Protein and DNA laboratories run precast midi gels every day. They need a vertical gel electrophoresis cell that stands on a crowded bench, runs one or two gels at once and can be used safely by a student. A usual run is 200 V for about an hour. Users watch the dye front and buffer level from outside. Afterwards they open the cassette without hunting for a loose tool, and rinse the cell with distilled water and mild detergent.

The cassette is fixed: 150 x 106 x 5.3 mm, with a gel 133 x 87 x 1 mm that is open at its foot. On one face, at the top, it carries its own upper buffer chamber, 138 x 20 x 28 mm outside, filled with 60 ml. Wells come 14, 18 or 26 to a gel, at 9, 6.75 and 4.5 mm pitch, and users want help in finding them with a pipette tip. The laboratory's supply has two 4 mm sockets 19.05 mm apart, each at the bottom of a recess 9.6 mm wide and 25 mm deep.

The maker is a laboratory-ware moulder with a small metal shop and hand assembly. It has no budget for metal press tools, and nobody who can weld fine wire.

| Target | Limit |
|---|---|
| Volume | 4,000 a year |
| Footprint, lid on | 250 x 160 mm |
| Height, with the leads' bends | 230 mm |
| Dry mass | 1.2 kg |
| Tank buffer, two gels | 1.0 litre |
| Supply | up to 600 V DC, 400 W |
| Room | 4 to 50 °C |
| Lid lifted level by 20 mm | every electrode dead |
| Live metal, lid off | out of reach of a 12 mm test finger |
| Force to take the lid off | 10 to 25 N |
| Lid and cassettes | fit one way round only |
| Opening a used cassette | one push, no loose tool |
| Cost to make | 120 euros |

---

**What the cassette settles**

The cassette brings its own upper chamber, so the cell needs no gasket or clamp. It must hold the cassette upright, wet the gel's foot, put a cathode in each chamber and an anode in the tank.

Two cassettes end to end need 300 mm, over the 250 allowed. They therefore stand face to face, 72 mm between centres, with their chambers toward the middle. Each slides down two slots and rests on ledges 7 mm above the bench. The ledges start 70.5 mm from the centre and the gel ends at 66.5, so its foot stays open.

The slots are 5.6 mm wide at the foot, for 0.3 mm of play. Mould draft opens them to 7.4 mm below the lead-in, so the cassette is looser at the top. A cassette put in backwards stops at the rim: its chamber is 138 mm wide and the side bay there about 134.

**Keeping the buffer under a litre**

The fill line is 85 mm up, level with the chambers' undersides. An open tank would waste buffer between the gels, so a hollow saddle fills that space up to 68 mm. Between the end pedestals it displaces about 142 x 47 x 63 mm, or 0.42 litre. I estimate 880 ml to the line. With one gel, the spare cathode hangs dry, 18.5 mm above it.

**Dead before a hand gets in**

| Question | Option | Verdict |
|---|---|---|
| Where do the cathodes sit? | Fixed to the tank | The chamber's floor would hit the wire on its way down |
| | Under the lid | Chosen |
| How are they fed? | Black lead straight to the lid's wires | A lifted lid would carry bare live wires |
| | Through the tank | Chosen: lifting breaks the path |
| What joins tank to cathodes? | A 4 mm plug for each | Four plugs at 6 N plus 2.2 N of lid is 26 N, over the limit |
| | Wiping tongues on a spring bridge | Chosen: about 1 N of rub each |
| Which half is in the lid? | Plugs | Live pins would hang in the open |
| | Shrouded sockets | Chosen |

The red lead feeds the right plug, a link and both anodes. The left plug stands on the bridge, which feeds both cathodes through the tongues; the black lead returns from its socket.

The pins reach 13.5 mm into the sockets, so both poles part at 13.5 mm of lift. The socket mouths lie 6 mm inside their shrouds, behind 5.2 mm throats.

The plug springs also hold the lid on, which saves latches. The pull is 2 x 6 + 2 x 1 + 2.2 = 16 N. A full tank weighs about as much, so thumb tabs on its rim let the user hold it down while lifting the lid.

The tank's left end reaches 20 mm further from the centre than its right. A reversed lid cannot pass over it.

**Finding two pins blind**

Eight ribs in the skirt leave 0.7 mm a side at the rim. Each shroud ends in an 8 mm funnel, which catches a 1 mm pin point up to 3.5 mm off centre. The sockets hang in soft boots and float, so a slightly tilted lid need not jam.

**Electrodes at a price**

The anode must not dissolve, so the wires are platinum. The four total 1,000 mm. At 0.25 mm diameter that is 1,000 x 0.049 mm² x 21.4 mg/mm³ = 1.05 g. Wire of 0.5 mm would take 4.2 g; at an assumed 35 euros a gram it costs 147 euros, more than the whole cell may.

Such thin wire needs support. It is laced through moulded carriers, and its eye is clamped under a washer on tapped metal, with no welding and no plastic in the stack. A hand cannot lace inside a trough, so each anode is laced on a U frame outside and lowered in. PTFE tube covers its way down, leaving the level run active.

The cathodes hang 18.5 mm below the rim. With 60 ml in the chamber, that is about 4.6 mm under the surface.

**Opening and loading the cassette**

A wedge is moulded on the lid. The lid stands on its skirt, 22 mm deep, which clears the 21.5 mm carriers. The wedge is 25 mm thick at its root and the cassette's mouth about 21.7, so a 20 mm push spreads it by 3.3 mm.

Three loose guides, one for each well count, hook over the cassette's tall plate. Their floors lead the tip to 2 mm above the wells.

**The supply plug**

Two 9 mm noses enter the 9.6 mm recesses, 6.5 mm before a pin meets metal. A brass stem stiffens each soft sleeve, and a yoke holds the pair at 19.05 mm.

**Materials and processes**

Tanks cemented from sheet would have seams to leak at every joint. At 4,000 a year a moulded tank, with no hole through its walls, is worth its tool. Polycarbonate is clear and tougher than acrylic on the tabs and in the sink. Through it users see the dye front and the fill line; cut-outs in the lid's skirt bare the wall to 7 mm below the rim.

| Piece | Material | Process | What it asks |
|---|---|---|---|
| Tank, lid | PC | injection moulding, straight pull | draft, 3 mm main walls, hollow saddle and wedge |
| Carriers, guides | PC | injection moulding | windows along the pull; side pins or slides for screw holes and hooks |
| Jack body | flame-retardant PC | injection moulding, then tapped | cored rooms |
| Boots, sleeves, yoke | TPE | moulded over the metal or sleeves | grooves and waists to key them |
| Sockets, stems | free-cutting brass | turned | one 6 mm outside diameter |
| Anode link | 316 stainless | laser-cut, tapped | flat |
| Cathode bridge | phosphor bronze, gilded | laser-cut, bent | generous bend radii |
| Cathode contacts | brass, gilded | laser-cut, bent, tapped | two bends, the second to splay the tip |

Laser cutting avoids press tools. Bought parts are the platinum wire, PTFE tube, 4 mm plugs, M4 standoffs, inserts, screws, washers, feet, labels, leads and shrink sleeving.

**Order of assembly**

1. Stick the feet on the tank, set the inserts and leak-test it.
2. Lay link and bridge on their pegs, clamp them with the standoffs and screw in the plugs.
3. Lace the lower carriers, lower them in, screw them down and clamp the anode eyes.
4. Cement the jack bodies into the lid and stick on its warning label.
5. Fit contacts and cathodes to the upper carriers and screw these under the lid.
6. Band and solder the leads, screw the supply plugs into their stems, then mould boots, sleeves and yoke.
7. Hang the boots in the jacks on nylon screws.
8. Test continuity, polarity, insulation and lid-off isolation.

**Check against the brief**

| Target | Verdict |
|---|---|
| 4,000 a year | Processes chosen for it; hand lacing is the bottleneck, at 16,000 wires a year |
| Footprint | Met: 223 x 144 mm |
| Height | Met: 182 mm to the boots, about 200 over the leads' bends |
| Dry mass | To be weighed; estimated below 1.0 kg |
| Buffer | To be measured; estimated 880 ml |
| 600 V, 400 W | Missed for long runs at 400 W, which overheat; insulation and heating still to be tested |
| 4 to 50 °C | To be tested |
| Dead by 20 mm | Met: the plugs part at 13.5 mm |
| Test finger | Met at the lid's sockets: 5.2 mm throats |
| Lid force | To be tested: 16 N, on assumed friction |
| One way round | Met for lid and cassettes |
| Opening a cassette | To be tested; the weld may need 50 to 100 N |
| Cost | Not costed; thin platinum, shared carriers, bought plugs and no press tools serve it |

Weak spots that stay open; before release the second needs two limits on the lid's label, which the model shows blank:
- The supply pins are bare. They suit recessed sockets and are unsafe in flush ones. The laboratory's supply has recessed ones, and raised letters in both faces of the yoke read "600 V, recessed sockets only". The buyer must still confirm that no flush supply is in reach; otherwise the pins need retracting sleeves.
- The cell has no cooler. About 1 litre of buffer, chambers included, warms 1 K a minute for every 70 W before losses, so full power suits short runs only. At 400 W it could boil from 20 °C in about 14 minutes, and from 50 °C in about 9. Long runs at 400 W need a cooler, unless the buyer agrees to less power, which is still to be asked. Without one, the lid's label must give the highest power for long runs and a time limit above it, to be set on the supply. Both must come from a heating test in a 50 °C room, and keep the buffer from scalding. The usual hour at 200 V needs the same test, as its current isn't given.
- Ethanol and acetone craze polycarbonate, so the instructions must forbid both.
- The bridge's arms work at about 230 MPa, and an off-centre lid raises that. Their spring-back needs a test.

design.py (build123d, millimetres) builds the pieces and their assembly, and ends with product, the parts list, where each made piece names the folder of its shop programs. Its other words: bodies: what moves as one, the first standing still; joins: how the copies of a body hold; joints: a tree, each at 0 in the pose drawn; after: joints that move first; holds_by: the pair that keeps a setting, or hand, or load; loose: taken away before the rest moves; flexible: thin and springy; stops: copies that meet at the end of a range; order: each copy with the way it comes from, and how far; show: about six seconds of the product at work; beside: lies by the product; prop: only held or worked on; bends: pressed aside as the other moves; in_place: wound, tied or threaded where it sits; yearly: how many are made in a year; spec: the ratings, loads, sizes and flows of such a product; harnesses: wires and cables with their ends, holds and runs, cut to length; fills: oil, gas, sand, potting or vacuum in a vessel, not drawn. Part 1 of 2:

FILE: design.py
"""Vertical midi gel electrophoresis cell for two precast cassettes."""

from math import cos, radians, tan

from build123d import *


WALL = 3
DRAFT = 1
SLOPE = tan(radians(DRAFT))

# Tank. A drafted box is two rows, lower and upper, each (z, x from, x to, half width).
BASE, RIM, FILL_LINE = 2, 122, 85
TUB = (BASE, -82.5, 82.5, 48), (RIM, -94, 94, 54)
BAYS = (BASE, -63, 63, 60), (RIM, -70, 70, 67.5)
POCKET = (62, -111, -74, 51), (RIM, -115.5, -73, 54)
END_WEBS = (17, -94.5, 94.5, 23.2), (RIM, -95.5, 95.5, 24.2)
FILL_STEP = (FILL_LINE, -61, 61, 65.8), (98, -61.2, 61.2, 66)
TANK_R, BASE_R, ROOM_R = 3.5, 2.5, 1.5
TUNNEL_W, TUNNEL_TOP, TUNNEL_END = 21, 65, 92.6
PEDESTAL_X, PEDESTAL_TOP = 71, 100
TAB_W, TAB_H, TAB_R = 18, 12.5, 3.5
TAB_XS = POCKET[1][1] + WALL / 2, END_WEBS[1][2] - WALL / 2
FOOT_D, FOOT_X, FOOT_Y, FOOT_RING, FOOT_RING_H = 10, 66, 36, 14, 0.8

# Precast midi cassette, 150 x 106 x 5.3 with a gel of 133 x 87 x 1, and its slots
CASSETTE_W, CASSETTE_H, CASSETTE_T = 150, 106, 5.3
GEL_W, GEL_H, GEL_T = 133, 87, 1
CHAMBER_W, CHAMBER_D, CHAMBER_H, CHAMBER_WALL = 138, 20, 28, 1.5  # the wedge spreads its mouth by 3
CASSETTE_Y, LEDGE = 36, 7
SLOT_W, SLOT_BACK, SLOT_LIP, SLOT_WALL, LEAD_IN = 5.6, 75.5, 70.5, 3.7, 0.5
RAIL_END, RAIL_LEAN = 97, 0.9

# Lid, from the tank's rim
SKIRT, WEDGE_TOP = -22, 23
LID = (SKIRT, -122, 101, 60), (WALL, -121, 100, 59)
LID_BAYS = (SKIRT, -78.5, 78.5, 72), (WALL, -77.5, 77.5, 71)
WEDGE = (WALL, -121, -96, 59), (WEDGE_TOP, -114, -102.5, 58.2)
NOTCH = (WALL, -125, -109, 26.5), (WEDGE_TOP, -125, -105, 28)
NOTCH_CORE = (0, -106.8, -97.8, 34), (18, -104, -102.8, 33)  # both ends open into the cores of the wedge's horns
LID_R, LID_EDGE = 1.5, 1
CUTOUT_W, CUTOUT_TOP, CUTOUT_R = (67.5, 66), -7, 3
GRIP_TOP, GRIP_FLAT, GRIP_END, GRIP_W, GRIP_WALL = 20.5, 49, 12.5, 5, 2.5
TOWER_X, TOWER_D, TOWER_TOP = 78, 19.6, 22.5
TOWER_BORE = 14
DOME_D, DOME_TOP = 6.5, 8.5
HANGER_H, HANGER_RIB = 6, (1.8, 16)
LABEL, LABEL_AT, LABEL_DEPTH, LABEL_T, LABEL_PLAY = (28, 15), (67, -38), 0.3, 0.25, 0.2
TAB_PLAY = 0.6
RIB_X, RIB_Y, RIB_T, RIB_LEAN, RIB_PLAY, RIB_LEAD = 86, 21.5, 1.8, 0.25, 0.7, 3

# Fasteners: ST 2.9 tapping screws for the carriers, M3 terminal screws, and M2.5 nylon screws for the leads
SCREW_D, SCREW_L, SCREW_HEAD, SCREW_HEAD_H, SCREW_CLEAR = 2.9, 9.5, 5.5, 2.4, 3.2
PILOT, PILOT_DEPTH = 2.4, 7.5
TERMINAL_D, TERMINAL_PITCH, TERMINAL_L, WASHER_D, WASHER_T = 3, 0.5, 4, 7, 0.5
INSERT_D, INSERT_L = 5, 8  # an M4 heat-set insert's hole; its knurl stands beyond and melts in
NYLON_D, NYLON_PITCH, NYLON_L, NYLON_HEAD, NYLON_HEAD_H, NYLON_Y, NYLON_Z = 2.5, 0.45, 6, 5, 1.5, 9.75, 6.5

# Electrodes of platinum wire; each eye lies under the middle of its washer, on a tapped metal plate
WIRE_D, WIRE_BEND, LACE_HOLE, LACE_PITCH = 0.25, 0.5, 1.2, 3
EYE_R, EYE_ARC, EYE_TAIL, PLATE_T = 2.5, 320, 5, 1.5
BLADE, LUG_W, LUG_T = 3, 8, 2.4
LACE_Y = (BLADE + WIRE_D) / 2 + 0.05

# Upper carrier and its contact, from the tank's rim; both end above the skirt's edge, on which the lid stands on the bench
UPPER_Y, CONTACT_X, HANGER_X = 28, -87.5, 62
UPPER_W, UPPER_H, UPPER_ARM, UPPER_KNEE, UPPER_ARCH = 59, 21.5, 6, 66, (104, 5.5)
WINDOW, WINDOW_PITCH, WINDOW_Z = (20.5, 6), 26.5, -10
CATHODE_X, CATHODE_Z, CATHODE_MEETS, CATHODE_FALL = 56, -18.5, -74, 60
TONGUE_Y, TONGUE_END, CATHODE_TERMINAL_Y, CHANNEL = 20, -20.5, 36, (12, 1)
TONGUE_LEAD, TONGUE_SPLAY = 4, 15  # the tongue's tip turns out, and gathers the bridge's arm under a cocked lid
CONTACT_Z = -LUG_T - PLATE_T

# Lower carrier; the anode comes down a groove in its leg, in a PTFE tube, so that only the level run is active
LOWER_Y, LOWER_FOOT, LOWER_BAR, ANODE_Z = 26.5, (78.5, 6), 6, 16
ANODE_X, STAY_X, STAY_W, GROOVE_DEPTH, TUBE_D, TUBE_BORE, TUBE_L = 76, 25, 6, 0.9, 0.8, 0.3, 93.5
TUBE_Y = LOWER_Y + BLADE / 2 - GROOVE_DEPTH + TUBE_D / 2
EAR_Y, EAR_Z, EAR_BOSS, PLUG_BOSS = 14, 108, 7, 10

# Anode link and cathode bridge, both with their top faces at LINK_Z
LINK_Z, ANODE_TERMINAL_Y, TAB_D, TAB_HOLE, PEG_D, PEG_POST = 110.5, 8, 9, 4.3, 2, 4.4
STRIP_T, STRIP_W, STRIP_R, STRIP_BEND, PLATE_BEND = 0.4, 7, 1.5, 2.5, 1.5
# Each arm falls to a knee, rises to a crest and flares; it wipes its tongue over 15 of the lid's lift, so the shrouded sockets part first, by 13.5
ARM_ROOT, ARM_WAYS, ARM_FLARE, ARM_FREE, CREST_Z, STOP_Y, STOP_TOP = 6.5, (-35, 80, 128), 6, 7.5, 115, 15.5, 104

# 4 mm banana plug with a lantern spring and an M4 stud, from its seat, and the standoff that carries it in the tank
PIN_D, PIN_L, NECK_D, NOSE_L, NOSE_D = 3.6, 20, 3, 2, 1
CAGE_D, CAGE_L, CAGE_T, CAGE_PLAY, CAGE_SLITS, CAGE_SLIT = 4.3, 11, 0.2, 0.2, 6, (0.6, 9)
HEX_AF, HEX_L, STUD_D, STUD_PITCH, STUD_L = 6, 3, 4, 0.7, 6
POST_M, POST_PITCH, POST_L, POST_STUD, POST_AF, POST_DEPTH = 4, 0.7, 20, 8, 7, 8
POST_Z = LINK_Z + WASHER_T
PLUG_PITCH = 19.05  # a supply's standard pair of 4 mm sockets

# 4 mm socket, 19.5 deep, and the stem that takes a supply pin back into the yoke, each from its mouth
SOCKET_D, SOCKET_L, SOCKET_BORE, SOCKET_DEPTH, SOCKET_DRILL, CHAMFER = 6, 28, 4, 19.5, (3.8, 20.5), 0.5
STEM_L, STEM_THREAD, STEM_DRILL = 58, 8, (3.3, 11)
KEY_D, KEY_W, KEY_FROM_MOUTH, KEY_FROM_TAIL, CUP_D, CUP_L = 5.4, 2, 13, 6, 1.5, 4

# Jack body, from the top of its tower; the live socket lies 6 deep in the shroud
JACK_D, JACK_H, SPIGOT_D, SPIGOT_L, SHROUD_D, SHROUD_L = 19.6, 10.5, 13.1, 3, 10.4, 10
JACK_BORE, JACK_FLOOR, SOCKET_ROOM, SOCKET_Z, THROAT_D, FUNNEL_D, FUNNEL_L = 13.4, 2.2, 7.8, -4, 5.2, 8, 5

# Boot, from under its flange; it hangs between the nylon screws, where it floats 0.7 and swivels 3.5 degrees
BOOT_Z, BOOT_FLANGE, BOOT_CONE, BOOT_H = JACK_H + 0.5, (16.5, 15.5, 3.5), (10.5, 7.6), 26.5
STUB_D, STUB_L, DIMPLE, DIMPLE_FLOOR = 11.8, 8, (4, 2.6), 3.6
FLEX_D, FLEX_W, FLEX_PITCH, FLEX_WEB, LEAD_D = 6, 1, 3, 2, 4

# Twin supply plug, from the noses of its sleeves
SLEEVE_D, SLEEVE_NOSE, SLEEVE_R, RELIEF_CONE = 9, 43, 1.5, (10.6, 7.6, 17)
YOKE, YOKE_R, YOKE_PANEL = (32, 14, 26), 4, (20, 18, 0.4)
WARNING, WARNING_SIZE, WARNING_PITCH, WARNING_H = ("600 V", "RECESSED", "SOCKETS", "ONLY"), 3, 4, 0.3
YOKE_CORE, WAIST_D, WAIST_IN, HEX_COVER = (5.5, 10), 8, 2, 1.5
YOKE_END = SLEEVE_NOSE + YOKE[2]
SLEEVE_L, STEM_Z = YOKE_END + RELIEF_CONE[2], HEX_COVER + HEX_L
SUPPLY_AT = (120, 250, YOKE[1] / 2)
BAND_L, BAND_T, BAND_PITCH = 18, 0.6, 4.2
BAND_AT = (-95, SUPPLY_AT[1], LEAD_D / 2 + BAND_T)

# Outlet of the power supply, from the mouths of its 4 mm sockets; each lies at the floor of a recess, on which a sleeve's nose stops
OUTLET_W, RECESS_D, RECESS_L, OUTLET_GAP = 34, 9.6, 25, 1.5
PIN_OUT = PIN_L - HEX_COVER
PIN_ENTERS = OUTLET_GAP + RECESS_L
PLUG_TRAVEL = PIN_ENTERS + PIN_OUT

# Loading guides: slots and their pitch; 9 and 4.5 take a multichannel pipette
GUIDES = {14: 9, 18: 6.75, 26: 4.5}
GUIDE_W, GUIDE_H, GUIDE_T, GUIDE_TAB, GUIDE_DRAFT, DIVIDER_T, CHEEK_T = GEL_W - 0.4, 25, 2, (50, 8), 0.6, 1.3, 2
# Hooked on the cassette's tall plate, the floor leans from it and ends 2 above the wells, with a mouth for the tip
GUIDE_LEAN, GUIDE_MOUTH, GUIDE_DROP = 25, 1.6, CASSETTE_H - GEL_H - 2
HOOK_SLOT, HOOK_TOP, HOOK_W, HOOK_LEAD = (CASSETTE_T - GEL_T) / 2 + 0.25, 5, 3, 5
GUIDES_AT, GUIDES_APART = (-190, 35), 36

LID_LIFT, CASSETTE_LIFT = 135, 115
UP = (Align.CENTER, Align.CENTER, Align.MIN)
DOWN = (Align.CENTER, Align.CENTER, Align.MAX)


def drafted(low, high, corner=0, bottom=0, top=0):
    """A box that leans from one row to the other, with radii on its corners and its bottom or top edges."""
    with BuildPart() as box:
        for z, x0, x1, y in (low, high):
            with BuildSketch(Plane.XY.offset(z)):
                with Locations(((x0 + x1) / 2, 0)):
                    Rectangle(x1 - x0, 2 * y)
        loft(ruled=True)
        for level, radius in ((1, corner), (0, bottom), (-1, top)):
            if radius:
                rims = box.edges().group_by(Axis.Z)
                fillet([e for e in box.edges() if e.bounding_box().size.Z > 1] if level == 1 else rims[level], radius)
    return box.part


def inside(rows, floor=0, ceiling=0, wall=WALL):
    """The rows of the room in a drafted box."""
    (z0, *low), (z1, *high) = rows
    out = []
    for z in (z0 + floor, z1 - ceiling):
        x0, x1, y = (a + (b - a) * (z - z0) / (z1 - z0) for a, b in zip(low, high))
        out.append((z, x0 + wall, x1 - wall, y - wall))
    return out


def post(d, height, align=UP):
    """A round boss or core pin that narrows from its root."""
    return Solid.make_cone(d / 2, d / 2 - height * SLOPE, height, Plane.XY if align == UP else -Plane.XY)


def drilled(d, depth):
    """The room that a twist drill leaves, down from z = 0."""
    with BuildPart() as hole:
        with BuildSketch(Plane.XZ):
            Polygon((0, 0), (0, -depth - d / 2 * tan(radians(31))), (d / 2, -depth), (d / 2, 0), align=None)
        revolve(axis=Axis.Z)
    return hole.part


ENDS = Location(), Rot(0, 0, 180)
RAILS = [end * Pos(0, side * CASSETTE_Y) for end in ENDS for side in (1, -1)]
EARS = [(x, y) for x in (TOWER_X, -TOWER_X) for y in (EAR_Y, -EAR_Y)]
FEET = [(x, y, BASE) for x in (FOOT_X, -FOOT_X) for y in (FOOT_Y, -FOOT_Y)]
TOWERS = (TOWER_X, 0), (-TOWER_X, 0)
SIDES = UPPER_Y, -UPPER_Y
SEATS = (1, LINK_Z - PLATE_T), (-1, LINK_Z - STRIP_T)


def tunnel(top, start, wall=0):
    """Rows of the steel that stands between the troughs, or of the wall round it."""
    top, start, end, side = top + wall, start - wall, TUNNEL_END + wall, TUNNEL_W + wall
    lean = top * SLOPE
    return (0, start, end, side), (top, start + lean / 2, end - lean / 2, side - lean)


def upright(z0, z1, x0, x1, y, lean=RAIL_LEAN):
    """A rail, slot or core whose sides close by lean on its way up."""
    return drafted((z0, x0, x1, y), (z1, x0 + lean, x1 - lean, y - lean))


def tank_hull():
    with BuildPart() as hull:
        for rows in (TUB, BAYS):
            add(drafted(*rows, TANK_R))
        add(drafted(*POCKET, TANK_R, bottom=BASE_R))
        add(drafted(*END_WEBS, 1))
        add(drafted(*FILL_STEP))
        # Saddle between the troughs, and the cores of pedestals and slot rails
        add(drafted(*tunnel(TUNNEL_TOP, -TUNNEL_END)), mode=Mode.SUBTRACT)
        fillet(hull.edges().group_by(Axis.Z)[0], BASE_R)
        with Locations(*ENDS):
            add(drafted(*tunnel(PEDESTAL_TOP - WALL, PEDESTAL_X + WALL), top=1), mode=Mode.SUBTRACT)
        with Locations(*RAILS):
            add(upright(0, PEDESTAL_TOP - WALL, SLOT_BACK + WALL, RAIL_END - WALL, SLOT_W / 2), mode=Mode.SUBTRACT)
    return hull.part


def tank_room():
    with BuildPart() as room:
        for rows in (TUB, BAYS):
            add(drafted(*inside(rows, WALL), ROOM_R))
        add(drafted(*inside(POCKET, WALL), ROOM_R, bottom=1))
        add(drafted(*inside(END_WEBS, PEDESTAL_TOP - END_WEBS[0][0])))
        add(drafted(*tunnel(TUNNEL_TOP, -TUNNEL_END, WALL), top=WALL), mode=Mode.SUBTRACT)
        fillet(room.edges().group_by(Axis.Z)[0], 1)
        with Locations(*ENDS):
            add(drafted(*tunnel(PEDESTAL_TOP - WALL, PEDESTAL_X + WALL, WALL)), mode=Mode.SUBTRACT)
        # Rails, and in each a slot with its ledge and lead-in
        with Locations(*RAILS):
            add(upright(0, PEDESTAL_TOP, SLOT_LIP, RAIL_END, SLOT_W / 2 + SLOT_WALL), mode=Mode.SUBTRACT)
            add(upright(LEDGE, PEDESTAL_TOP, SLOT_LIP - 1, SLOT_BACK, SLOT_W / 2, -RAIL_LEAN))
            add(upright(PEDESTAL_TOP - 5, PEDESTAL_TOP, SLOT_LIP - 1, SLOT_BACK, SLOT_W / 2, -RAIL_LEAN - LEAD_IN))
    return room.part


def make_tank():
    with BuildPart() as tank:
        add(tank_hull())
        add(tank_room(), mode=Mode.SUBTRACT)
        # Thumb tabs
        for x in TAB_XS:
            tab = drafted((RIM, x - WALL / 2, x + WALL / 2, TAB_W), (RIM + TAB_H, x - WALL / 2 + 0.2, x + WALL / 2 - 0.2, TAB_W - 0.4))
            add(tab.fillet(TAB_R, tab.edges().filter_by(Axis.X).group_by(Axis.Z)[-1]))
        # Bosses for the lower carriers
        with Locations(*[(x, y, PEDESTAL_TOP) for x, y in EARS]):
            add(post(EAR_BOSS, EAR_Z - PEDESTAL_TOP))
        with Locations(*[(x, y, EAR_Z) for x, y in EARS]):
            Hole(PILOT / 2, EAR_Z - PEDESTAL_TOP)
        # Bosses for the plugs, and the pegs that keep link and bridge square
        for side, seat in SEATS:
            for x, d in ((TOWER_X, PLUG_BOSS), (-CONTACT_X, PEG_POST)):
                with Locations((side * x, 0, PEDESTAL_TOP)):
                    add(post(d, seat - PEDESTAL_TOP))
            with Locations((-side * CONTACT_X, 0, seat)):
                add(post(PEG_D, PLATE_T))
            with Locations((side * TOWER_X, 0, seat)):
                Hole(INSERT_D / 2, INSERT_L + 1)
        # Stops that carry the bridge's knees while the tongues push its arms aside
        with Locations(*[(CONTACT_X, side * STOP_Y, PEDESTAL_TOP) for side in (1, -1)]):
            add(post(PEG_POST, STOP_TOP - PEDESTAL_TOP))
        # Rings round the feet
        with BuildSketch(Plane.XY.offset(BASE)):
            with Locations(*[at[:2] for at in FEET]):
                Circle(FOOT_RING / 2)
                Circle(FOOT_D / 2 + 0.5, mode=Mode.SUBTRACT)
        extrude(amount=-FOOT_RING_H)
    return tank.part


def grip_rib(wall=0):
    """The rib between the towers, or its core."""
    end, top = TOWER_X - TOWER_D / 2 + 2 - wall, GRIP_TOP - wall
    with BuildPart() as rib:
        add(drafted((0, -end, end, GRIP_W - wall), (top, -end + 0.4, end - 0.4, GRIP_W - wall - top * SLOPE)))
        with BuildSketch(Plane.XZ):
            Polygon((-TOWER_X, 0), (TOWER_X, 0), (TOWER_X, GRIP_END - wall - 2), (GRIP_FLAT, top), (-GRIP_FLAT, top), (-TOWER_X, GRIP_END - wall - 2), align=None)
        extrude(amount=GRIP_W + 1, both=True, mode=Mode.INTERSECT)
    return rib.part


def lid_hull():
    with BuildPart() as hull:
        for rows in (LID, LID_BAYS, WEDGE):
            add(drafted(*rows))
        fillet(hull.edges() - hull.edges().group_by(Axis.Z)[0], LID_R)
        add(drafted(*NOTCH), mode=Mode.SUBTRACT)
        add(grip_rib())
        with Locations((0, 0, WALL)):
            with Locations(*TOWERS):
                add(post(TOWER_D, TOWER_TOP - WALL))
            with Locations(*[(CONTACT_X, y) for y in SIDES]):
                dome = post(DOME_D, DOME_TOP - WALL)
                add(dome.fillet(LID_EDGE, dome.edges().sort_by(Axis.Z)[-1:]))
        # Recess for the warning label
        with BuildSketch(Plane.XY.offset(WALL)):
            with Locations(LABEL_AT):
                RectangleRounded(*LABEL, 2)
        extrude(amount=-LABEL_DEPTH, mode=Mode.SUBTRACT)
    return hull.part


def skirt_ribs():
    """Eight ribs in the skirt, with lead-ins, which centre the lid on the rim before plugs and contacts meet."""
    _, x0, x1, y = LID[1]
    left, right, side = POCKET[1][1] - RIB_PLAY, END_WEBS[1][2] + RIB_PLAY, TUB[1][3] + RIB_PLAY
    knee = SKIRT + RIB_LEAD, left - RIB_LEAN, right + RIB_LEAN, side + RIB_LEAN
    with BuildPart() as ribs:
        with Locations((0, RIB_Y), (0, -RIB_Y)):
            add(drafted((SKIRT, x0, x1, RIB_T / 2 - RIB_LEAN), (0, x0, x1, RIB_T / 2)))
        with Locations((RIB_X, 0), (-RIB_X, 0)):
            add(drafted((SKIRT, RIB_LEAN - RIB_T / 2, RIB_T / 2 - RIB_LEAN, y), (0, -RIB_T / 2, RIB_T / 2, y)))
        add([drafted(inside(LID, wall=WALL - 0.1)[0], knee), drafted(knee, (0, left, right, side))], mode=Mode.SUBTRACT)
    return ribs.part


def make_lid():
    with BuildPart() as lid:
        add(lid_hull())
        for rows in (LID, LID_BAYS):
            add(drafted(*inside(rows, 0, WALL), 1), mode=Mode.SUBTRACT)
        add(skirt_ribs())
        # Cores of wedge, grip rib and towers
        (_, x0, x1, y), (z, *high) = inside(WEDGE, 0, WALL)
        horn = (y - NOTCH[1][3] - WALL) / 2
        with Locations((0, y - horn), (0, horn - y)):
            add(drafted((0, x0, x1 + 1, horn), (WALL, x0 + 0.1, x1, horn - 0.1)), mode=Mode.SUBTRACT)
            add(drafted((WALL, x0 + 0.1, x1, horn - 0.1), (z, high[0], high[1], horn - 0.7)), mode=Mode.SUBTRACT)
        add(drafted(*NOTCH_CORE), mode=Mode.SUBTRACT)
        add(grip_rib(GRIP_WALL), mode=Mode.SUBTRACT)
        with Locations(*TOWERS):
            add(post(TOWER_BORE, TOWER_TOP), mode=Mode.SUBTRACT)
        # Cut-outs in the long skirts, and slots for the thumb tabs
        with BuildSketch(Plane.XZ) as cutout:
            Polygon((-CUTOUT_W[0], SKIRT), (CUTOUT_W[0], SKIRT), (CUTOUT_W[1], CUTOUT_TOP), (-CUTOUT_W[1], CUTOUT_TOP), align=None)
            fillet(cutout.vertices().group_by(Axis.Y)[-1], CUTOUT_R)
        extrude(amount=LID_BAYS[0][3], both=True, mode=Mode.SUBTRACT)
        with Locations(*[(x, 0) for x in TAB_XS]):
            Box(WALL + 2 * TAB_PLAY, 2 * (TAB_W + TAB_PLAY), WALL, align=UP, mode=Mode.SUBTRACT)
        # Screw bosses for the upper carriers
        with Locations(*[(HANGER_X, y) for y in SIDES]):
            add(post(DOME_D, HANGER_H, DOWN))
            add(drafted((1 - HANGER_H, -HANGER_RIB[0] / 2 + 0.1, HANGER_RIB[0] / 2 - 0.1, HANGER_RIB[1] / 2 - 1), (0, -HANGER_RIB[0] / 2, HANGER_RIB[0] / 2, HANGER_RIB[1] / 2)))
        with Locations(*[(HANGER_X, y, -HANGER_H) for y in SIDES]):
            Cylinder(PILOT / 2, PILOT_DEPTH, align=UP, mode=Mode.SUBTRACT)
        with Locations(*[(CONTACT_X, y) for y in SIDES]):
            Cylinder(PILOT / 2, PILOT_DEPTH - 1, align=UP, mode=Mode.SUBTRACT)
    return lid.part


def make_upper_carrier():
    with BuildSketch(Plane.XZ) as lugs:
        with Locations((CONTACT_X - LUG_W / 2, 0)):
            Rectangle(2 * LUG_W + 2, LUG_T, align=(Align.MIN, Align.MAX))
        # A channel keeps the contact square
        with Locations((CONTACT_X, 0)):
            Rectangle(CHANNEL[0], LUG_T + CHANNEL[1], align=(Align.CENTER, Align.MAX))
        with Locations((CONTACT_X, -LUG_T)):
            Rectangle(STRIP_W + 0.3, CHANNEL[1], align=(Align.CENTER, Align.MAX), mode=Mode.SUBTRACT)
        with Locations((HANGER_X + LUG_W / 2, -HANGER_H)):
            Rectangle(LUG_W + 3, LUG_T, align=Align.MAX)
    arm, shin = CONTACT_X + CHANNEL[0] / 2, UPPER_ARCH[1] + 2 - UPPER_H
    with BuildPart() as carrier:
        # Blade with its windows, arch and lacing holes
        with BuildSketch(Plane.XZ) as blade:
            Polygon((arm, 0), (arm, -UPPER_ARM), (-UPPER_KNEE, -UPPER_ARM), (-UPPER_W, shin), (-UPPER_W, -UPPER_H),
                    (UPPER_W, -UPPER_H), (UPPER_W, shin), (UPPER_W - 1.5, shin + 2), (UPPER_W - 1.5, 0), align=None)
            fillet(blade.vertices().group_by(Axis.Y)[0], 2)
            add(lugs.sketch_local)
            with Locations((0, -UPPER_H)):
                RectangleRounded(UPPER_ARCH[0], 2 * UPPER_ARCH[1], 3, mode=Mode.SUBTRACT)
            with Locations((0, WINDOW_Z)), GridLocations(WINDOW_PITCH, 0, 4, 1):
                RectangleRounded(*WINDOW, 1.5, mode=Mode.SUBTRACT)
            with Locations((-CATHODE_X, CATHODE_Z), (CATHODE_X, CATHODE_Z), (CATHODE_X, CATHODE_Z + LACE_PITCH)):
                Circle(LACE_HOLE / 2, mode=Mode.SUBTRACT)
        extrude(amount=BLADE / 2, both=True)
        # Screw lugs, to both sides of the blade
        mirror(extrude(lugs.sketch.moved(Pos(0, -BLADE / 2)), (LUG_W - BLADE) / 2, taper=DRAFT), Plane.XZ)
        with Locations((CONTACT_X, 0), (HANGER_X, 0)):
            Hole(SCREW_CLEAR / 2)
    return carrier.part


def make_lower_carrier(grooved=True):
    (x, z), reach = LOWER_FOOT, LOWER_Y - EAR_Y - BLADE / 2
    root, middle = LUG_T + reach * SLOPE, EAR_Z + LUG_T / 2
    with BuildPart() as carrier:
        with BuildSketch(Plane.XZ) as frame:
            Polygon((0, z), (x, z), (TOWER_X + LUG_W / 2, middle), (TOWER_X - LUG_W / 2, middle), (x - LUG_W, z + LOWER_BAR), (0, z + LOWER_BAR), align=None)
            fillet(frame.vertices().filter_by(lambda v: v.X > 0 and v.Y < ANODE_Z), 2)
            with Locations((TOWER_X, middle)):
                Rectangle(LUG_W + 1, root)
            # A stay for the wire's span, and the lacing holes
            with Locations((STAY_X, ANODE_Z + STAY_W / 2)):
                RectangleRounded(STAY_W, ANODE_Z + STAY_W / 2 - z - 1, 2, align=(Align.CENTER, Align.MAX))
            with Locations((STAY_X, ANODE_Z), (ANODE_X, ANODE_Z), (ANODE_X, ANODE_Z + LACE_PITCH)):
                Circle(LACE_HOLE / 2, mode=Mode.SUBTRACT)
            mirror(about=Plane.YZ)
        extrude(amount=BLADE / 2, both=True)
        # Ears that reach over the pedestals
        with BuildSketch(Plane.XZ.offset(BLADE / 2)):
            with Locations((TOWER_X, middle), (-TOWER_X, middle)):
                Rectangle(LUG_W + 1, root)
        extrude(amount=reach + LUG_W / 2, taper=DRAFT / 2)
        with Locations(*[(x, EAR_Y - LOWER_Y, middle) for x, _ in TOWERS]):
            Cylinder(SCREW_CLEAR / 2, 2 * LUG_T, mode=Mode.SUBTRACT)
        if grooved:
            with Locations((ANODE_X, BLADE / 2, ANODE_Z), (-ANODE_X, BLADE / 2, ANODE_Z)):
                Box(LACE_HOLE, 2 * GROOVE_DEPTH, EAR_Z, align=UP, mode=Mode.SUBTRACT)
    return carrier.part


def tied(x, near, far, z):
    """A wire's end: through one lacing hole, back through the other, and into the first again."""
    again = z + WIRE_D + 0.1
    return [(x, near, z), (x, far, z), (x, far, z + LACE_PITCH), (x, near, z + LACE_PITCH), (x, near, again), (x, (near + far) / 2, again)]


def make_wire(terminal, root, way, side):
    """An electrode about its terminal: the eye, which turns clockwise to its root, and the way from there. Side -1 mirrors it."""
    eye = [Vector(root).rotate(Axis.Z, EYE_ARC * share) * EYE_R for share in (1, 0.5, 0)]
    points = [*eye, eye[2] + Vector(root).rotate(Axis.Z, -90) * EYE_TAIL, *(Vector(at) - Vector(terminal) for at in way)]
    points = [(at.X, side * at.Y, at.Z) for at in points]
    with BuildPart() as wire:
        with BuildLine():
            arc = ThreePointArc(*points[:3])
            FilletPolyline(*points[2:], radius=WIRE_BEND)
        with BuildSketch(Plane(arc @ 0, z_dir=arc % 0)):
            Circle(WIRE_D / 2)
        sweep()
    return wire.part


def make_cathode_wire(side):
    """From the terminal down the blade, through it and across the arch."""
    z, outer, inner = CONTACT_Z - WIRE_D / 2, UPPER_Y + LACE_Y, UPPER_Y - LACE_Y
    knee = (CATHODE_Z - z) / tan(radians(CATHODE_FALL)) - CATHODE_X
    way = [(CATHODE_MEETS, outer, z), (knee, outer, z), (-CATHODE_X, outer, CATHODE_Z), (-CATHODE_X, inner, CATHODE_Z)]
    return make_wire((CONTACT_X, CATHODE_TERMINAL_Y, z), (0, 1), way + tied(CATHODE_X, inner, outer, CATHODE_Z), side)


def make_anode_wire(side):
    """From the terminal over the ear, down the leg, and through both stays along the trough."""
    z, outer, inner = LINK_Z + WIRE_D / 2, LOWER_Y + LACE_Y, LOWER_Y - LACE_Y
    span = [(ANODE_X, TUBE_Y), (ANODE_X, inner), (STAY_X, inner), (STAY_X, outer), (-STAY_X, outer), (-STAY_X, inner)]
    way = [(ANODE_X, TUBE_Y, z), *((x, y, ANODE_Z) for x, y in span), *tied(-ANODE_X, inner, TUBE_Y, ANODE_Z)]
    return make_wire((-CONTACT_X, ANODE_TERMINAL_Y, z), (-1, 0), way, side)


def tee_outline(reach):
    """Link or bridge in the flat, about its peg: a tab that goes under the plug, and two arms that reach so far."""
    plug = -CONTACT_X - TOWER_X
    with BuildSketch() as tee:
        RectangleRounded(STRIP_W, 2 * reach, STRIP_R)
        Rectangle(plug, TAB_D, align=(Align.MIN, Align.CENTER))
        fillet(tee.vertices().filter_by(lambda v: abs(v.X - STRIP_W / 2) < 0.01 and abs(v.Y) < STRIP_W), 1)
        Circle(PEG_D / 2 + 0.1, mode=Mode.SUBTRACT)
        with Locations((plug, 0)):
            Circle(TAB_D / 2)
            Circle(TAB_HOLE / 2, mode=Mode.SUBTRACT)
    return tee.sketch


LINK_REACH = ANODE_TERMINAL_Y + WASHER_D / 2 + 0.5


def make_anode_link():
    with BuildPart() as link:
        extrude(tee_outline(LINK_REACH), amount=PLATE_T)
        with GridLocations(0, 2 * ANODE_TERMINAL_Y, 1, 2):
            Hole(TERMINAL_D / 2)
    return link.part


def bent_strip(points, thick, bend):
    """A strip with round corners that follows these (y, z) points of its middle plane."""
    with BuildPart() as strip:
        with BuildSketch(Plane.YZ):
            with BuildLine():
                FilletPolyline(*points, radius=bend + thick / 2)
            trace(line_width=thick)
        extrude(amount=STRIP_W / 2, both=True)
        fillet(strip.edges().filter_by(lambda e: abs(e.length - thick) < 0.001), STRIP_R)
    return strip.part


def arm_points():
    """Tip, crest, knee and root of one arm, and the other's in return."""
    fall, rise, flare = (Vector(1, 0).rotate(Axis.Z, way) for way in ARM_WAYS)
    root, centre = Vector(ARM_ROOT, STRIP_T / 2), Vector(TONGUE_Y - STRIP_BEND - STRIP_T, CREST_Z - LINK_Z + STRIP_T)
    crest = centre + (rise - flare).normalized() * (STRIP_BEND + STRIP_T / 2) / cos(radians(rise.get_angle(flare) / 2))
    knee = root + fall * (crest - root).cross(rise).Z / fall.cross(rise).Z
    arm = [(at.X, at.Y) for at in (root, knee, crest, crest + flare * ARM_FLARE)]
    return [(-y, z) for y, z in reversed(arm)] + arm


def make_cathode_bridge():
    tee = tee_outline(LINK_REACH)
    with BuildPart() as bridge:
        add(bent_strip(arm_points(), STRIP_T, STRIP_BEND))
        Hole(PEG_D / 2 + 0.1)
        with BuildSketch():
            add(tee)
            Rectangle(4 * TAB_D, TAB_D + 2, mode=Mode.INTERSECT)
        extrude(amount=STRIP_T)
    return bridge.part


def contact_points():
    """The tongue's tip, its two bends and the end of the foot, from the screw in the carrier's lug."""
    tongue, lead = TONGUE_Y + PLATE_T / 2 - UPPER_Y, TONGUE_END + LUG_T + TONGUE_LEAD
    tip = Vector(tongue, lead) + Vector(0, -TONGUE_LEAD).rotate(Axis.Z, TONGUE_SPLAY)
    return [(tip.X, tip.Y), (tongue, lead), (tongue, -PLATE_T / 2), (CATHODE_TERMINAL_Y - UPPER_Y + WASHER_D / 2 + 0.5, -PLATE_T / 2)]


def make_cathode_contact():
    with BuildPart() as contact:
        add(bent_strip(contact_points(), PLATE_T, PLATE_BEND))
        Hole(SCREW_CLEAR / 2)
        with Locations((0, CATHODE_TERMINAL_Y - UPPER_Y)):
            Hole(TERMINAL_D / 2)
    return contact.part


def make_post_standoff():
    with BuildPart() as standoff:
        Cylinder(0.59 * POST_AF, POST_L, align=UP)
        chamfer(standoff.edges().filter_by(GeomType.CIRCLE), 0.08 * POST_AF)  # turned ends, which cut the hexagon's corners
        with BuildSketch():
            RegularPolygon(POST_AF / 2, 6, major_radius=False, rotation=30)
        extrude(amount=POST_L, mode=Mode.INTERSECT)
        with Locations((0, 0, POST_L)):
            Cylinder(POST_M / 2, POST_DEPTH, align=DOWN, mode=Mode.SUBTRACT)  # female thread, at its major diameter
        Cylinder(POST_M / 2 - 0.65 * POST_PITCH, 1.5 * POST_PITCH, align=DOWN)  # undercut
        with Locations((0, 0, -1.5 * POST_PITCH)):
            Cylinder(POST_M / 2, POST_STUD - 1.5 * POST_PITCH, align=DOWN)  # stud
        chamfer(standoff.edges().group_by(Axis.Z)[0], 0.6 * POST_PITCH)
    return standoff.part


CAGE_Z = HEX_L + PIN_L - NOSE_L - CAGE_PLAY - CAGE_L


def make_banana_plug():
    tip, neck = HEX_L + PIN_L, CAGE_Z - CAGE_PLAY
    with BuildPart() as plug:
        with BuildSketch():
            RegularPolygon(HEX_AF / 2, 6, major_radius=False)
        extrude(amount=HEX_L)
        Cylinder(STUD_D / 2, STUD_L, align=DOWN)
        with BuildSketch(Plane.XZ) as pin:
            Polygon((0, HEX_L), (PIN_D / 2, HEX_L), (PIN_D / 2, neck), (NECK_D / 2, neck), (NECK_D / 2, tip - NOSE_L), (PIN_D / 2, tip - NOSE_L),
                    (PIN_D / 2, tip - NOSE_L + CHAMFER), (NOSE_D / 2, tip), (0, tip), align=None)
            fillet(pin.vertices().filter_by(lambda v: v.X > 0 and v.Y > tip - NOSE_L + 0.1), 0.8)
        revolve(axis=Axis.Z)
    return plug.part


def make_plug_spring():
    """The plug's cage of bowed leaves, captive on its neck; drawn free."""
    with BuildPart() as cage:
        with BuildSketch(Plane.XZ):
            with BuildLine():
                inner, outer = (ThreePointArc((NECK_D / 2 + t, CAGE_Z), (CAGE_D / 2 - CAGE_T + t, CAGE_Z + CAGE_L / 2), (NECK_D / 2 + t, CAGE_Z + CAGE_L)) for t in (0, CAGE_T))
                for end in (0, 1):
                    Line(inner @ end, outer @ end)
            make_face()
        revolve(axis=Axis.Z)
        with Locations((0, 0, CAGE_Z + CAGE_L / 2)), PolarLocations(CAGE_D / 2, CAGE_SLITS):
            Box(PIN_D / 2, *CAGE_SLIT, mode=Mode.SUBTRACT)
    return cage.part


def keyed_bar(length, drill=None):
    """The outside of socket or stem, with two grooves that key it in its moulding; with a drill, its mouth and solder cup too."""
    with BuildPart() as bar:
        with BuildSketch(Plane.XZ):
            Rectangle(SOCKET_D / 2, length, align=Align.MIN)
            with Locations((KEY_D / 2, KEY_FROM_MOUTH), (KEY_D / 2, length - KEY_FROM_TAIL)):
                Rectangle(1, KEY_W, align=Align.MIN, mode=Mode.SUBTRACT)
        revolve(axis=Axis.Z)
        if drill:
            add(drilled(*drill), rotation=(180, 0, 0), mode=Mode.SUBTRACT)
            with Locations((0, 0, length)):
                add(drilled(CUP_D, CUP_L), mode=Mode.SUBTRACT)
    return bar.part


def make_socket():
    with BuildPart() as socket:
        add(keyed_bar(SOCKET_L, SOCKET_DRILL))
        Cylinder(SOCKET_BORE / 2, SOCKET_DEPTH, align=UP, mode=Mode.SUBTRACT)
        Cone(SOCKET_BORE / 2 + CHAMFER, SOCKET_BORE / 2, CHAMFER, align=UP, mode=Mode.SUBTRACT)
    return socket.part


def make_stem():
    with BuildPart() as stem:
        add(keyed_bar(STEM_L, STEM_DRILL))
        Cylinder(STUD_D / 2, STEM_THREAD, align=UP, mode=Mode.SUBTRACT)
    return stem.part


def jack_hull():
    """The black collar, its spigot in the tower, and the shroud with its funnel."""
    with BuildPart() as hull:
        with Locations((0, 0, JACK_H)):
            add(post(JACK_D, JACK_H, DOWN))
        Cylinder(SPIGOT_D / 2, SPIGOT_L, align=DOWN)
        chamfer(hull.edges().sort_by(Axis.Z)[0], CHAMFER)
        add(post(SHROUD_D, SHROUD_L, DOWN))
        with Locations((0, 0, -SHROUD_L)):
            Cone(FUNNEL_D / 2, THROAT_D / 2, FUNNEL_L, align=UP, mode=Mode.SUBTRACT)
    return hull.part


def make_jack_body(tapped=True):
    with BuildPart() as jack:
        add(jack_hull())
        # Rooms for the boot and the socket, and the throat between socket and funnel
        with Locations((0, 0, JACK_H)):
            add(post(JACK_BORE, JACK_H - JACK_FLOOR, DOWN), mode=Mode.SUBTRACT)
        with Locations((0, 0, JACK_FLOOR)):
            add(post(SOCKET_ROOM, JACK_FLOOR - SOCKET_Z + 0.5, DOWN), mode=Mode.SUBTRACT)
        Hole(THROAT_D / 2)
        if tapped:
            with Locations((0, 0, NYLON_Z)):
                Cylinder(NYLON_D / 2, JACK_D, rotation=(90, 0, 0), mode=Mode.SUBTRACT)
    return jack.part


def flex_grooves(end):
    """Four grooves below the end of a strain relief, each bridged square to the last."""
    with BuildPart() as grooves:
        for k in range(4):
            z = end - (k + 1) * FLEX_PITCH - FLEX_W / 2
            with BuildSketch(Plane.XZ):
                Polygon((FLEX_D / 2, z), (FLEX_D, z - 0.3), (FLEX_D, z + FLEX_W + 0.3), (FLEX_D / 2, z + FLEX_W), align=None)
            revolve(axis=Axis.Z)
            with Locations((0, 0, z + FLEX_W / 2)):
                Box(FLEX_WEB, 3 * FLEX_D, FLEX_PITCH, rotation=(0, 0, 90 * k), mode=Mode.SUBTRACT)
    return grooves.part


SOCKET_IN_BOOT = Pos(0, 0, SOCKET_Z - BOOT_Z)
PLUG_IN_SLEEVE = Pos(0, 0, STEM_Z) * Rot(180, 0, 0)
SLEEVES_IN_YOKE = [Pos(side * PLUG_PITCH / 2, 0) for side in (-1, 1)]


def make_boot():
    low, high, flange = BOOT_FLANGE
    with BuildPart() as boot:
        Cone(low / 2, high / 2, flange, align=UP)
        fillet(boot.edges().sort_by(Axis.Z)[-1], 1)
        with Locations((0, 0, flange)):
            Cone(BOOT_CONE[0] / 2, BOOT_CONE[1] / 2, BOOT_H - flange, align=UP)
        fillet(boot.edges().sort_by(Axis.Z)[-1], CHAMFER)
        add(flex_grooves(BOOT_H), mode=Mode.SUBTRACT)
        # The stub in the jack body, with a slot for the tip of each nylon screw
        Cylinder(STUB_D / 2, STUB_L, align=DOWN)
        with BuildSketch(*[Plane(end * Plane.XZ.offset(DIMPLE_FLOOR).location) for end in ENDS]):
            with Locations((0, NYLON_Z - BOOT_Z)):
                SlotOverall(*DIMPLE)
        extrude(amount=STUB_D / 2, mode=Mode.SUBTRACT)
        Cylinder(LEAD_D / 2, BOOT_H, align=UP, mode=Mode.SUBTRACT)
        add(SOCKET_IN_BOOT * keyed_bar(SOCKET_L), mode=Mode.SUBTRACT)
    return boot.part


def make_plug_sleeve(hollow=True):
    neck, shoulder = SLEEVE_NOSE + WAIST_IN, YOKE_END - WAIST_IN
    with BuildPart() as sleeve:
        with BuildSketch(Plane.XZ) as outline:
            Polygon((0, 0), (SLEEVE_D / 2, 0), (SLEEVE_D / 2, neck), (WAIST_D / 2, neck), (WAIST_D / 2, shoulder),
                    (RELIEF_CONE[0] / 2, shoulder), (RELIEF_CONE[1] / 2, SLEEVE_L), (0, SLEEVE_L), align=None)
            fillet(outline.vertices().group_by(Axis.Y)[0].sort_by(Axis.X)[-1], SLEEVE_R)
        revolve(axis=Axis.Z)
        if hollow:
            add(flex_grooves(SLEEVE_L), mode=Mode.SUBTRACT)
            add([PLUG_IN_SLEEVE * make_banana_plug(), Pos(0, 0, STEM_Z) * keyed_bar(STEM_L)], mode=Mode.SUBTRACT)
            with Locations((0, 0, STEM_Z)):
                Cylinder(LEAD_D / 2, SLEEVE_L, align=UP, mode=Mode.SUBTRACT)
    return sleeve.part


def yoke_core(end):
    """The pocket between the sleeves, open toward the leads."""
    floor, (x, y) = SLEEVE_NOSE + 2, (size / 2 for size in YOKE_CORE)
    lean, flare = (YOKE_END - floor) * SLOPE, (end - YOKE_END) * SLOPE
    return drafted((floor, lean - x, x - lean, y - lean), (end, -x - flare, x + flare, y + flare), 1)


def make_yoke():
    width, depth, length = YOKE
    with BuildPart() as yoke:
        with BuildSketch(Plane.XZ):
            with Locations((0, SLEEVE_NOSE + length / 2)):
                Rectangle(width, length)
        extrude(amount=depth / 2, both=True, taper=DRAFT)
        fillet(yoke.edges().filter_by(Axis.Z).filter_by(lambda e: abs(e.center().Y) > 1), YOKE_R)
        # A sunk panel in each face
        with BuildSketch(Plane.XZ.offset(depth / 2), Plane.XZ.offset(-depth / 2)):
            with Locations((0, SLEEVE_NOSE + length / 2)):
                RectangleRounded(*YOKE_PANEL[:2], 1)
        extrude(amount=YOKE_PANEL[2], both=True, mode=Mode.SUBTRACT)
        # The warning, raised from each panel's floor; it reads from the leads' side
        with BuildSketch(*[Plane(end * Plane.XZ.offset(depth / 2 - YOKE_PANEL[2]).location) for end in ENDS]):
            for row, words in enumerate(WARNING):
                with Locations((0, SLEEVE_NOSE + length / 2 + (row - (len(WARNING) - 1) / 2) * WARNING_PITCH)):
                    Text(words, font_size=WARNING_SIZE, font_style=FontStyle.BOLD, rotation=180)
        extrude(amount=WARNING_H, both=True)
        add(yoke_core(YOKE_END), mode=Mode.SUBTRACT)
        with Locations(*SLEEVES_IN_YOKE):
            add(make_plug_sleeve(hollow=False), mode=Mode.SUBTRACT)
    return yoke.part


def make_supply_outlet():
    """The insulating block that holds a power supply's pair of sockets."""
    with BuildPart() as outlet:
        with Locations((0, 0, -RECESS_L)):
            Box(OUTLET_W, 2 * SUPPLY_AT[2], RECESS_L + SOCKET_L, align=UP)
            with Locations(*SLEEVES_IN_YOKE):
                Cylinder(RECESS_D / 2, RECESS_L, align=UP, mode=Mode.SUBTRACT)
        chamfer(outlet.edges().filter_by(GeomType.CIRCLE).group_by(Axis.Z)[0], CHAMFER)
        with Locations(*SLEEVES_IN_YOKE):
            add(keyed_bar(SOCKET_L), mode=Mode.SUBTRACT)
    return outlet.part


# A guide's section as it hangs, from the lower edge of its floor: x runs up the cassette's tall plate, y out through it
HUNG = Plane((0, 0, GUIDE_T), x_dir=Vector(0, 1, 0).rotate(Axis.X, GUIDE_LEAN), z_dir=(1, 0, 0))


def guide_rib(thick, reach):
    """A rib on a guide's floor, with a back that stands upright so far out."""
    with BuildPart() as rib:
        with BuildSketch(Plane.XY.offset(GUIDE_T)):
            Rectangle(thick, GUIDE_H, align=(Align.CENTER, Align.MIN))
        extrude(amount=GUIDE_H, taper=GUIDE_DRAFT)
        with BuildSketch(HUNG):
            with Locations((GUIDE_DROP + HOOK_TOP, reach)):
                Rectangle(2 * GUIDE_H, GUIDE_H, align=Align.MAX)
        extrude(amount=thick, both=True, mode=Mode.INTERSECT)
    return rib.part


def hook_slot(side, length):
    """The slot through one cheek that goes over the cassette's tall plate, with its lead-in."""
    back = GUIDE_MOUTH + HOOK_SLOT
    with BuildPart() as slot:
        with BuildSketch(HUNG.offset(side * (GUIDE_W / 2 - CHEEK_T))):
            Polygon((0, GUIDE_MOUTH), (GUIDE_DROP, GUIDE_MOUTH), (GUIDE_DROP, back), (HOOK_LEAD, back), (0, back + HOOK_W / 2), align=None)
        extrude(amount=side * length)
    return slot.part


def make_guide(slots):
    # Where the slots fill the width, the cheeks close the outer two
    dividers = slots + 1 if slots * GUIDES[slots] < GUIDE_W - 4 * CHEEK_T else slots - 1
    with BuildPart() as guide:
        with BuildSketch() as floor:
            Rectangle(GUIDE_W, GUIDE_H, align=(Align.CENTER, Align.MIN))
            Rectangle(GUIDE_TAB[0], GUIDE_H + GUIDE_TAB[1], align=(Align.CENTER, Align.MIN))
            fillet(floor.vertices().group_by(Axis.Y)[-1], 3)
        extrude(amount=GUIDE_T)
        with GridLocations(GUIDES[slots], 0, dividers, 1):
            add(guide_rib(DIVIDER_T, GUIDE_MOUTH))
        with GridLocations(GUIDE_W - CHEEK_T, 0, 2, 1):
            add(guide_rib(CHEEK_T, GUIDE_MOUTH + HOOK_SLOT + HOOK_W))
        add([hook_slot(side, CHEEK_T) for side in (1, -1)], mode=Mode.SUBTRACT)
    return guide.part


def make_cassette():
    with BuildPart() as cassette:
        Box(CASSETTE_W, CASSETTE_T, CASSETTE_H, align=UP)
        with Locations((0, -CASSETTE_T / 2, CASSETTE_H)):
            Box(CHAMBER_W, CHAMBER_D, CHAMBER_H, align=(Align.CENTER, Align.MAX, Align.MAX))
            Box(CHAMBER_W - 2 * CHAMBER_WALL, CHAMBER_D - CHAMBER_WALL, CHAMBER_H - CHAMBER_WALL, align=(Align.CENTER, Align.MAX, Align.MAX), mode=Mode.SUBTRACT)
        with Locations((0, 0, GEL_H)):
            Box(GEL_W, CASSETTE_T, CASSETTE_H, align=(Align.CENTER, Align.MAX, Align.MIN), mode=Mode.SUBTRACT)
        Box(GEL_W, GEL_T, CASSETTE_H, align=UP, mode=Mode.SUBTRACT)
    return cassette.part


def make_screw(d, length, point, tip):
    """A cross-recessed pan screw; over the length of its point it narrows to the tip."""
    with BuildPart() as screw:
        with BuildSketch(Plane.XZ):
            Polygon((0, -length), (tip / 2, -length), (d / 2, point - length), (d / 2, 0), (SCREW_HEAD / 2, 0), (SCREW_HEAD / 2, 1.4), (1.8, SCREW_HEAD_H), (0, SCREW_HEAD_H), align=None)
        revolve(axis=Axis.Z)
        with Locations((0, 0, SCREW_HEAD_H)):
            for turn in (0, 90):
                Box(2.8, 0.6, 1.5, rotation=(0, 0, turn), align=DOWN, mode=Mode.SUBTRACT)
    return screw.part


def make_nylon_screw():
    with BuildPart() as screw:
        Cylinder(NYLON_HEAD / 2, NYLON_HEAD_H, align=UP)
        fillet(screw.edges().sort_by(Axis.Z)[-1], 1)
        Cylinder(NYLON_D / 2, NYLON_L, align=DOWN)
        with Locations((0, 0, NYLON_HEAD_H)):
            Box(0.6, NYLON_HEAD, 0.7, align=DOWN, mode=Mode.SUBTRACT)
    return screw.part


def make_ring(d, bore, height, align=UP):
    """Washer, insert or tube."""
    with BuildPart() as ring:
        Cylinder(d / 2, height, align=align)
        Hole(bore / 2)
    return ring.part


def make_band():
    with BuildPart() as band:
        with BuildSketch(Plane.YZ):
            SlotCenterToCenter(BAND_PITCH, LEAD_D + 2 * BAND_T)
            with GridLocations(BAND_PITCH, 0, 2, 1):
                Circle(LEAD_D / 2, mode=Mode.SUBTRACT)
        extrude(amount=BAND_L / 2, both=True)
    return band.part


def make_foot():
    with BuildPart() as foot:
        Cone(FOOT_D / 2 - 0.8, FOOT_D / 2, BASE, align=DOWN)
    return foot.part


def make_label():
    with BuildPart() as label:
        with BuildSketch():
            RectangleRounded(LABEL[0] - 2 * LABEL_PLAY, LABEL[1] - 2 * LABEL_PLAY, 2 - LABEL_PLAY)
        extrude(amount=LABEL_T)
    return label.part

if __name__ == "__main__":
    upper, lower, contact, tube = make_upper_carrier(), make_lower_carrier(), make_cathode_contact(), make_ring(TUBE_D, TUBE_BORE, TUBE_L)
    plug, cage, standoff, stem = make_banana_plug(), make_plug_spring(), make_post_standoff(), make_stem()
    socket, jack, boot, sleeve = make_socket(), make_jack_body(), make_boot(), make_plug_sleeve()
    screw, terminal_screw = make_screw(SCREW_D, SCREW_L, 2.3, 0.6), make_screw(TERMINAL_D, TERMINAL_L, 0.35, 2.3)
    washer, post_washer, insert = make_ring(WASHER_D, SCREW_CLEAR, WASHER_T), make_ring(TAB_D, TAB_HOLE, WASHER_T), make_ring(INSERT_D, STUD_D, INSERT_L, DOWN)
    nylon, foot, cassette = make_nylon_screw(), make_foot(), make_cassette()
    flip, guides, supply = Rot(180, 0, 0), Pos(GUIDES_AT) * Rot(0, 0, 90), Pos(SUPPLY_AT) * Rot(0, -90, 0) * Rot(0, 0, 90)
    jacks, pins = [Pos(x, y, RIM + TOWER_TOP) for x, y in TOWERS], [supply * place for place in SLEEVES_IN_YOKE]
    plugs = [Pos(x, y, POST_Z + POST_L) for x, y in TOWERS] + [pin * PLUG_IN_SLEEVE for pin in pins]
    outlet = Pos(PLUG_TRAVEL, 0) * supply * flip
    anodes = [Pos(-CONTACT_X, side * ANODE_TERMINAL_Y, LINK_Z + WIRE_D / 2) for side in (1, -1)]
    cathodes = [Pos(CONTACT_X, side * CATHODE_TERMINAL_Y, RIM + CONTACT_Z - WIRE_D / 2) for side in (1, -1)]
    terminals = [eye * Pos(0, 0, WIRE_D / 2) for eye in anodes + [eye * flip for eye in cathodes]]
    assembly = Compound(children=[
        Location() * make_tank(),  # Tank-1
        *[Pos(at) * foot for at in FEET],  # Foot
        *[Pos(side * TOWER_X, 0, seat) * insert for side, seat in SEATS],  # Insert
        Pos(-CONTACT_X, 0, LINK_Z - PLATE_T) * ENDS[1] * make_anode_link(),  # Anode link-1
        Pos(CONTACT_X, 0, LINK_Z - STRIP_T) * make_cathode_bridge(),  # Cathode bridge-1
        *[Pos(x, y, LINK_Z) * post_washer for x, y in TOWERS],  # Post wave washer
        *[Pos(x, y, POST_Z) * standoff for x, y in TOWERS],  # Plug post
        *[place * plug for place in plugs],  # Banana plug
        *[place * cage for place in plugs],  # Plug spring
        *[end * Pos(0, LOWER_Y) * lower for end in ENDS],  # Lower carrier
        *[Pos(ANODE_X, side * TUBE_Y, ANODE_Z + WIRE_BEND) * tube for side in (1, -1)],  # Wire sleeve
        anodes[0] * make_anode_wire(1),  # Back anode wire-1
        anodes[1] * make_anode_wire(-1),  # Front anode wire-1
        *[Pos(x, y, EAR_Z + LUG_T) * screw for x, y in EARS],  # Screw
        Pos(0, 0, RIM) * make_lid(),  # Lid-1
        Pos(*LABEL_AT, RIM + WALL - LABEL_DEPTH) * make_label(),  # Warning label-1
        *[Pos(0, y, RIM) * upper for y in SIDES],  # Upper carrier
        *[Pos(CONTACT_X, y, RIM - LUG_T) * end * contact for y, end in zip(SIDES, ENDS)],  # Cathode contact
        cathodes[0] * make_cathode_wire(1),  # Back cathode wire-1
        cathodes[1] * make_cathode_wire(-1),  # Front cathode wire-1
        *[Pos(x, y, RIM + z) * flip * screw for x, z in ((CONTACT_X, CONTACT_Z), (HANGER_X, -HANGER_H - LUG_T)) for y in SIDES],  # Screw
        *[place * washer for place in terminals],  # Washer
        *[place * Pos(0, 0, WASHER_T) * washer for place in terminals],  # Terminal wave washer
        *[place * Pos(0, 0, 2 * WASHER_T) * terminal_screw for place in terminals],  # Terminal screw
        *[place * jack for place in jacks],  # Jack body
        *[place * Pos(0, 0, SOCKET_Z) * socket for place in jacks],  # Socket
        jacks[0] * Pos(0, 0, BOOT_Z) * boot,  # Red boot-1
        jacks[1] * Pos(0, 0, BOOT_Z) * boot,  # Black boot-1
        *[place * end * Pos(0, NYLON_Y, NYLON_Z) * Rot(-90, 0, 0) * nylon for place in jacks for end in ENDS],  # Jack screw
        *[pin * Pos(0, 0, STEM_Z) * stem for pin in pins],  # Plug stem
        pins[0] * sleeve,  # Red plug sleeve-1
        pins[1] * sleeve,  # Black plug sleeve-1
        supply * make_yoke(),  # Plug yoke-1
        Pos(BAND_AT) * make_band(),  # Lead band-1
        outlet * make_supply_outlet(),  # Supply outlet-1
        *[outlet * place * socket for place in SLEEVES_IN_YOKE],  # Supply socket
        *[end * Pos(0, CASSETTE_Y, LEDGE) * cassette for end in ENDS],  # Gel cassette
        guides * make_guide(14),  # Loading guide 14 wells-1
        guides * Pos(0, GUIDES_APART) * make_guide(18),  # Loading guide 18 wells-1
        guides * Pos(0, 2 * GUIDES_APART) * make_guide(26),  # Loading guide 26 wells-1
    ])


def copies(piece, *numbers):
    return [f"{piece}-{n}" for n in numbers]


def put(names, way=None, travel=0):
    return {"put": names, "from": way, "travel": travel} if way else {"put": names}


ABOVE, BELOW, ALONG = [0, 0, 1], [0, 0, -1], [1, 0, 0]
COLOURS, PLACES = {1: "Red", 2: "Black"}, {1: "Back", 2: "Front"}
BANANA_PLUG = "4 mm banana plug with lantern spring, M4 stud, nickel-plated, 32 A"
SUPPLY_OUTLET = f"outlet of an electrophoresis power supply, two recessed 4 mm sockets at {PLUG_PITCH}"
# Each lead's way and free length from its boot to the band, and its length from there to the supply plug
LEAD_WAYS = {1: [560, [68, 4, 190], [54, 11, 190], [34, 24, 182], [6, 44, 164], [-20, 66, 138], [-35, 93, 100], [-50, 126, 46], [-80, 155, 8], [-135, 165, 2], [-168, 205, 2], [-140, 244, 2]],
             2: [585, [-75, 6, 193], [-68, 13, 199], [-57, 25, 199], [-45, 40, 187], [-38, 56, 163], [-38, 73, 136], [-46, 96, 94], [-62, 122, 44], [-90, 144, 8], [-172, 156, 2], [-213, 205, 2], [-174, 252, 2]]}
LEAD_TAIL = 132
# Each plug rubs with 6 N; each of the bridge's arms gives 1.4, presses with 4 N and rubs with 1 N; the lid weighs 2.2 N
LID_ACT = {"joint": "lid", "grip": "Lid-1", "at": [0, 0, RIM + GRIP_END], "hold": "Tank-1", "source": "worked",
           "by": [["Plug spring-1", "Socket-1"], ["Plug spring-2", "Socket-2"], ["Cathode bridge-1", "Cathode contact-1"], ["Cathode bridge-1", "Cathode contact-2"]]}
CASSETTE_ACT = {"joint": "front cassette", "grip": "Gel cassette-2", "at": [0, -CASSETTE_Y, LEDGE + CASSETTE_H - 5], "hold": "Tank-1", "source": "worked", "by": [["Gel cassette-2", "Tank-1"]]}
RED_CONTACT, BLACK_CONTACT = ["Plug spring-3", "Supply socket-1"], ["Plug spring-4", "Supply socket-2"]


def thread(male, start, end, d=STUD_D, pitch=STUD_PITCH):
    return {"male": male, "d": d, "pitch": pitch, "from": [0, 0, start], "to": [0, 0, end]}


def terminal(*numbers, way):
    """The steps that clamp these terminals' eyes."""
    return [put(copies(piece, *numbers), way, 30) for piece in ("Washer", "Terminal wave washer", "Terminal screw")]
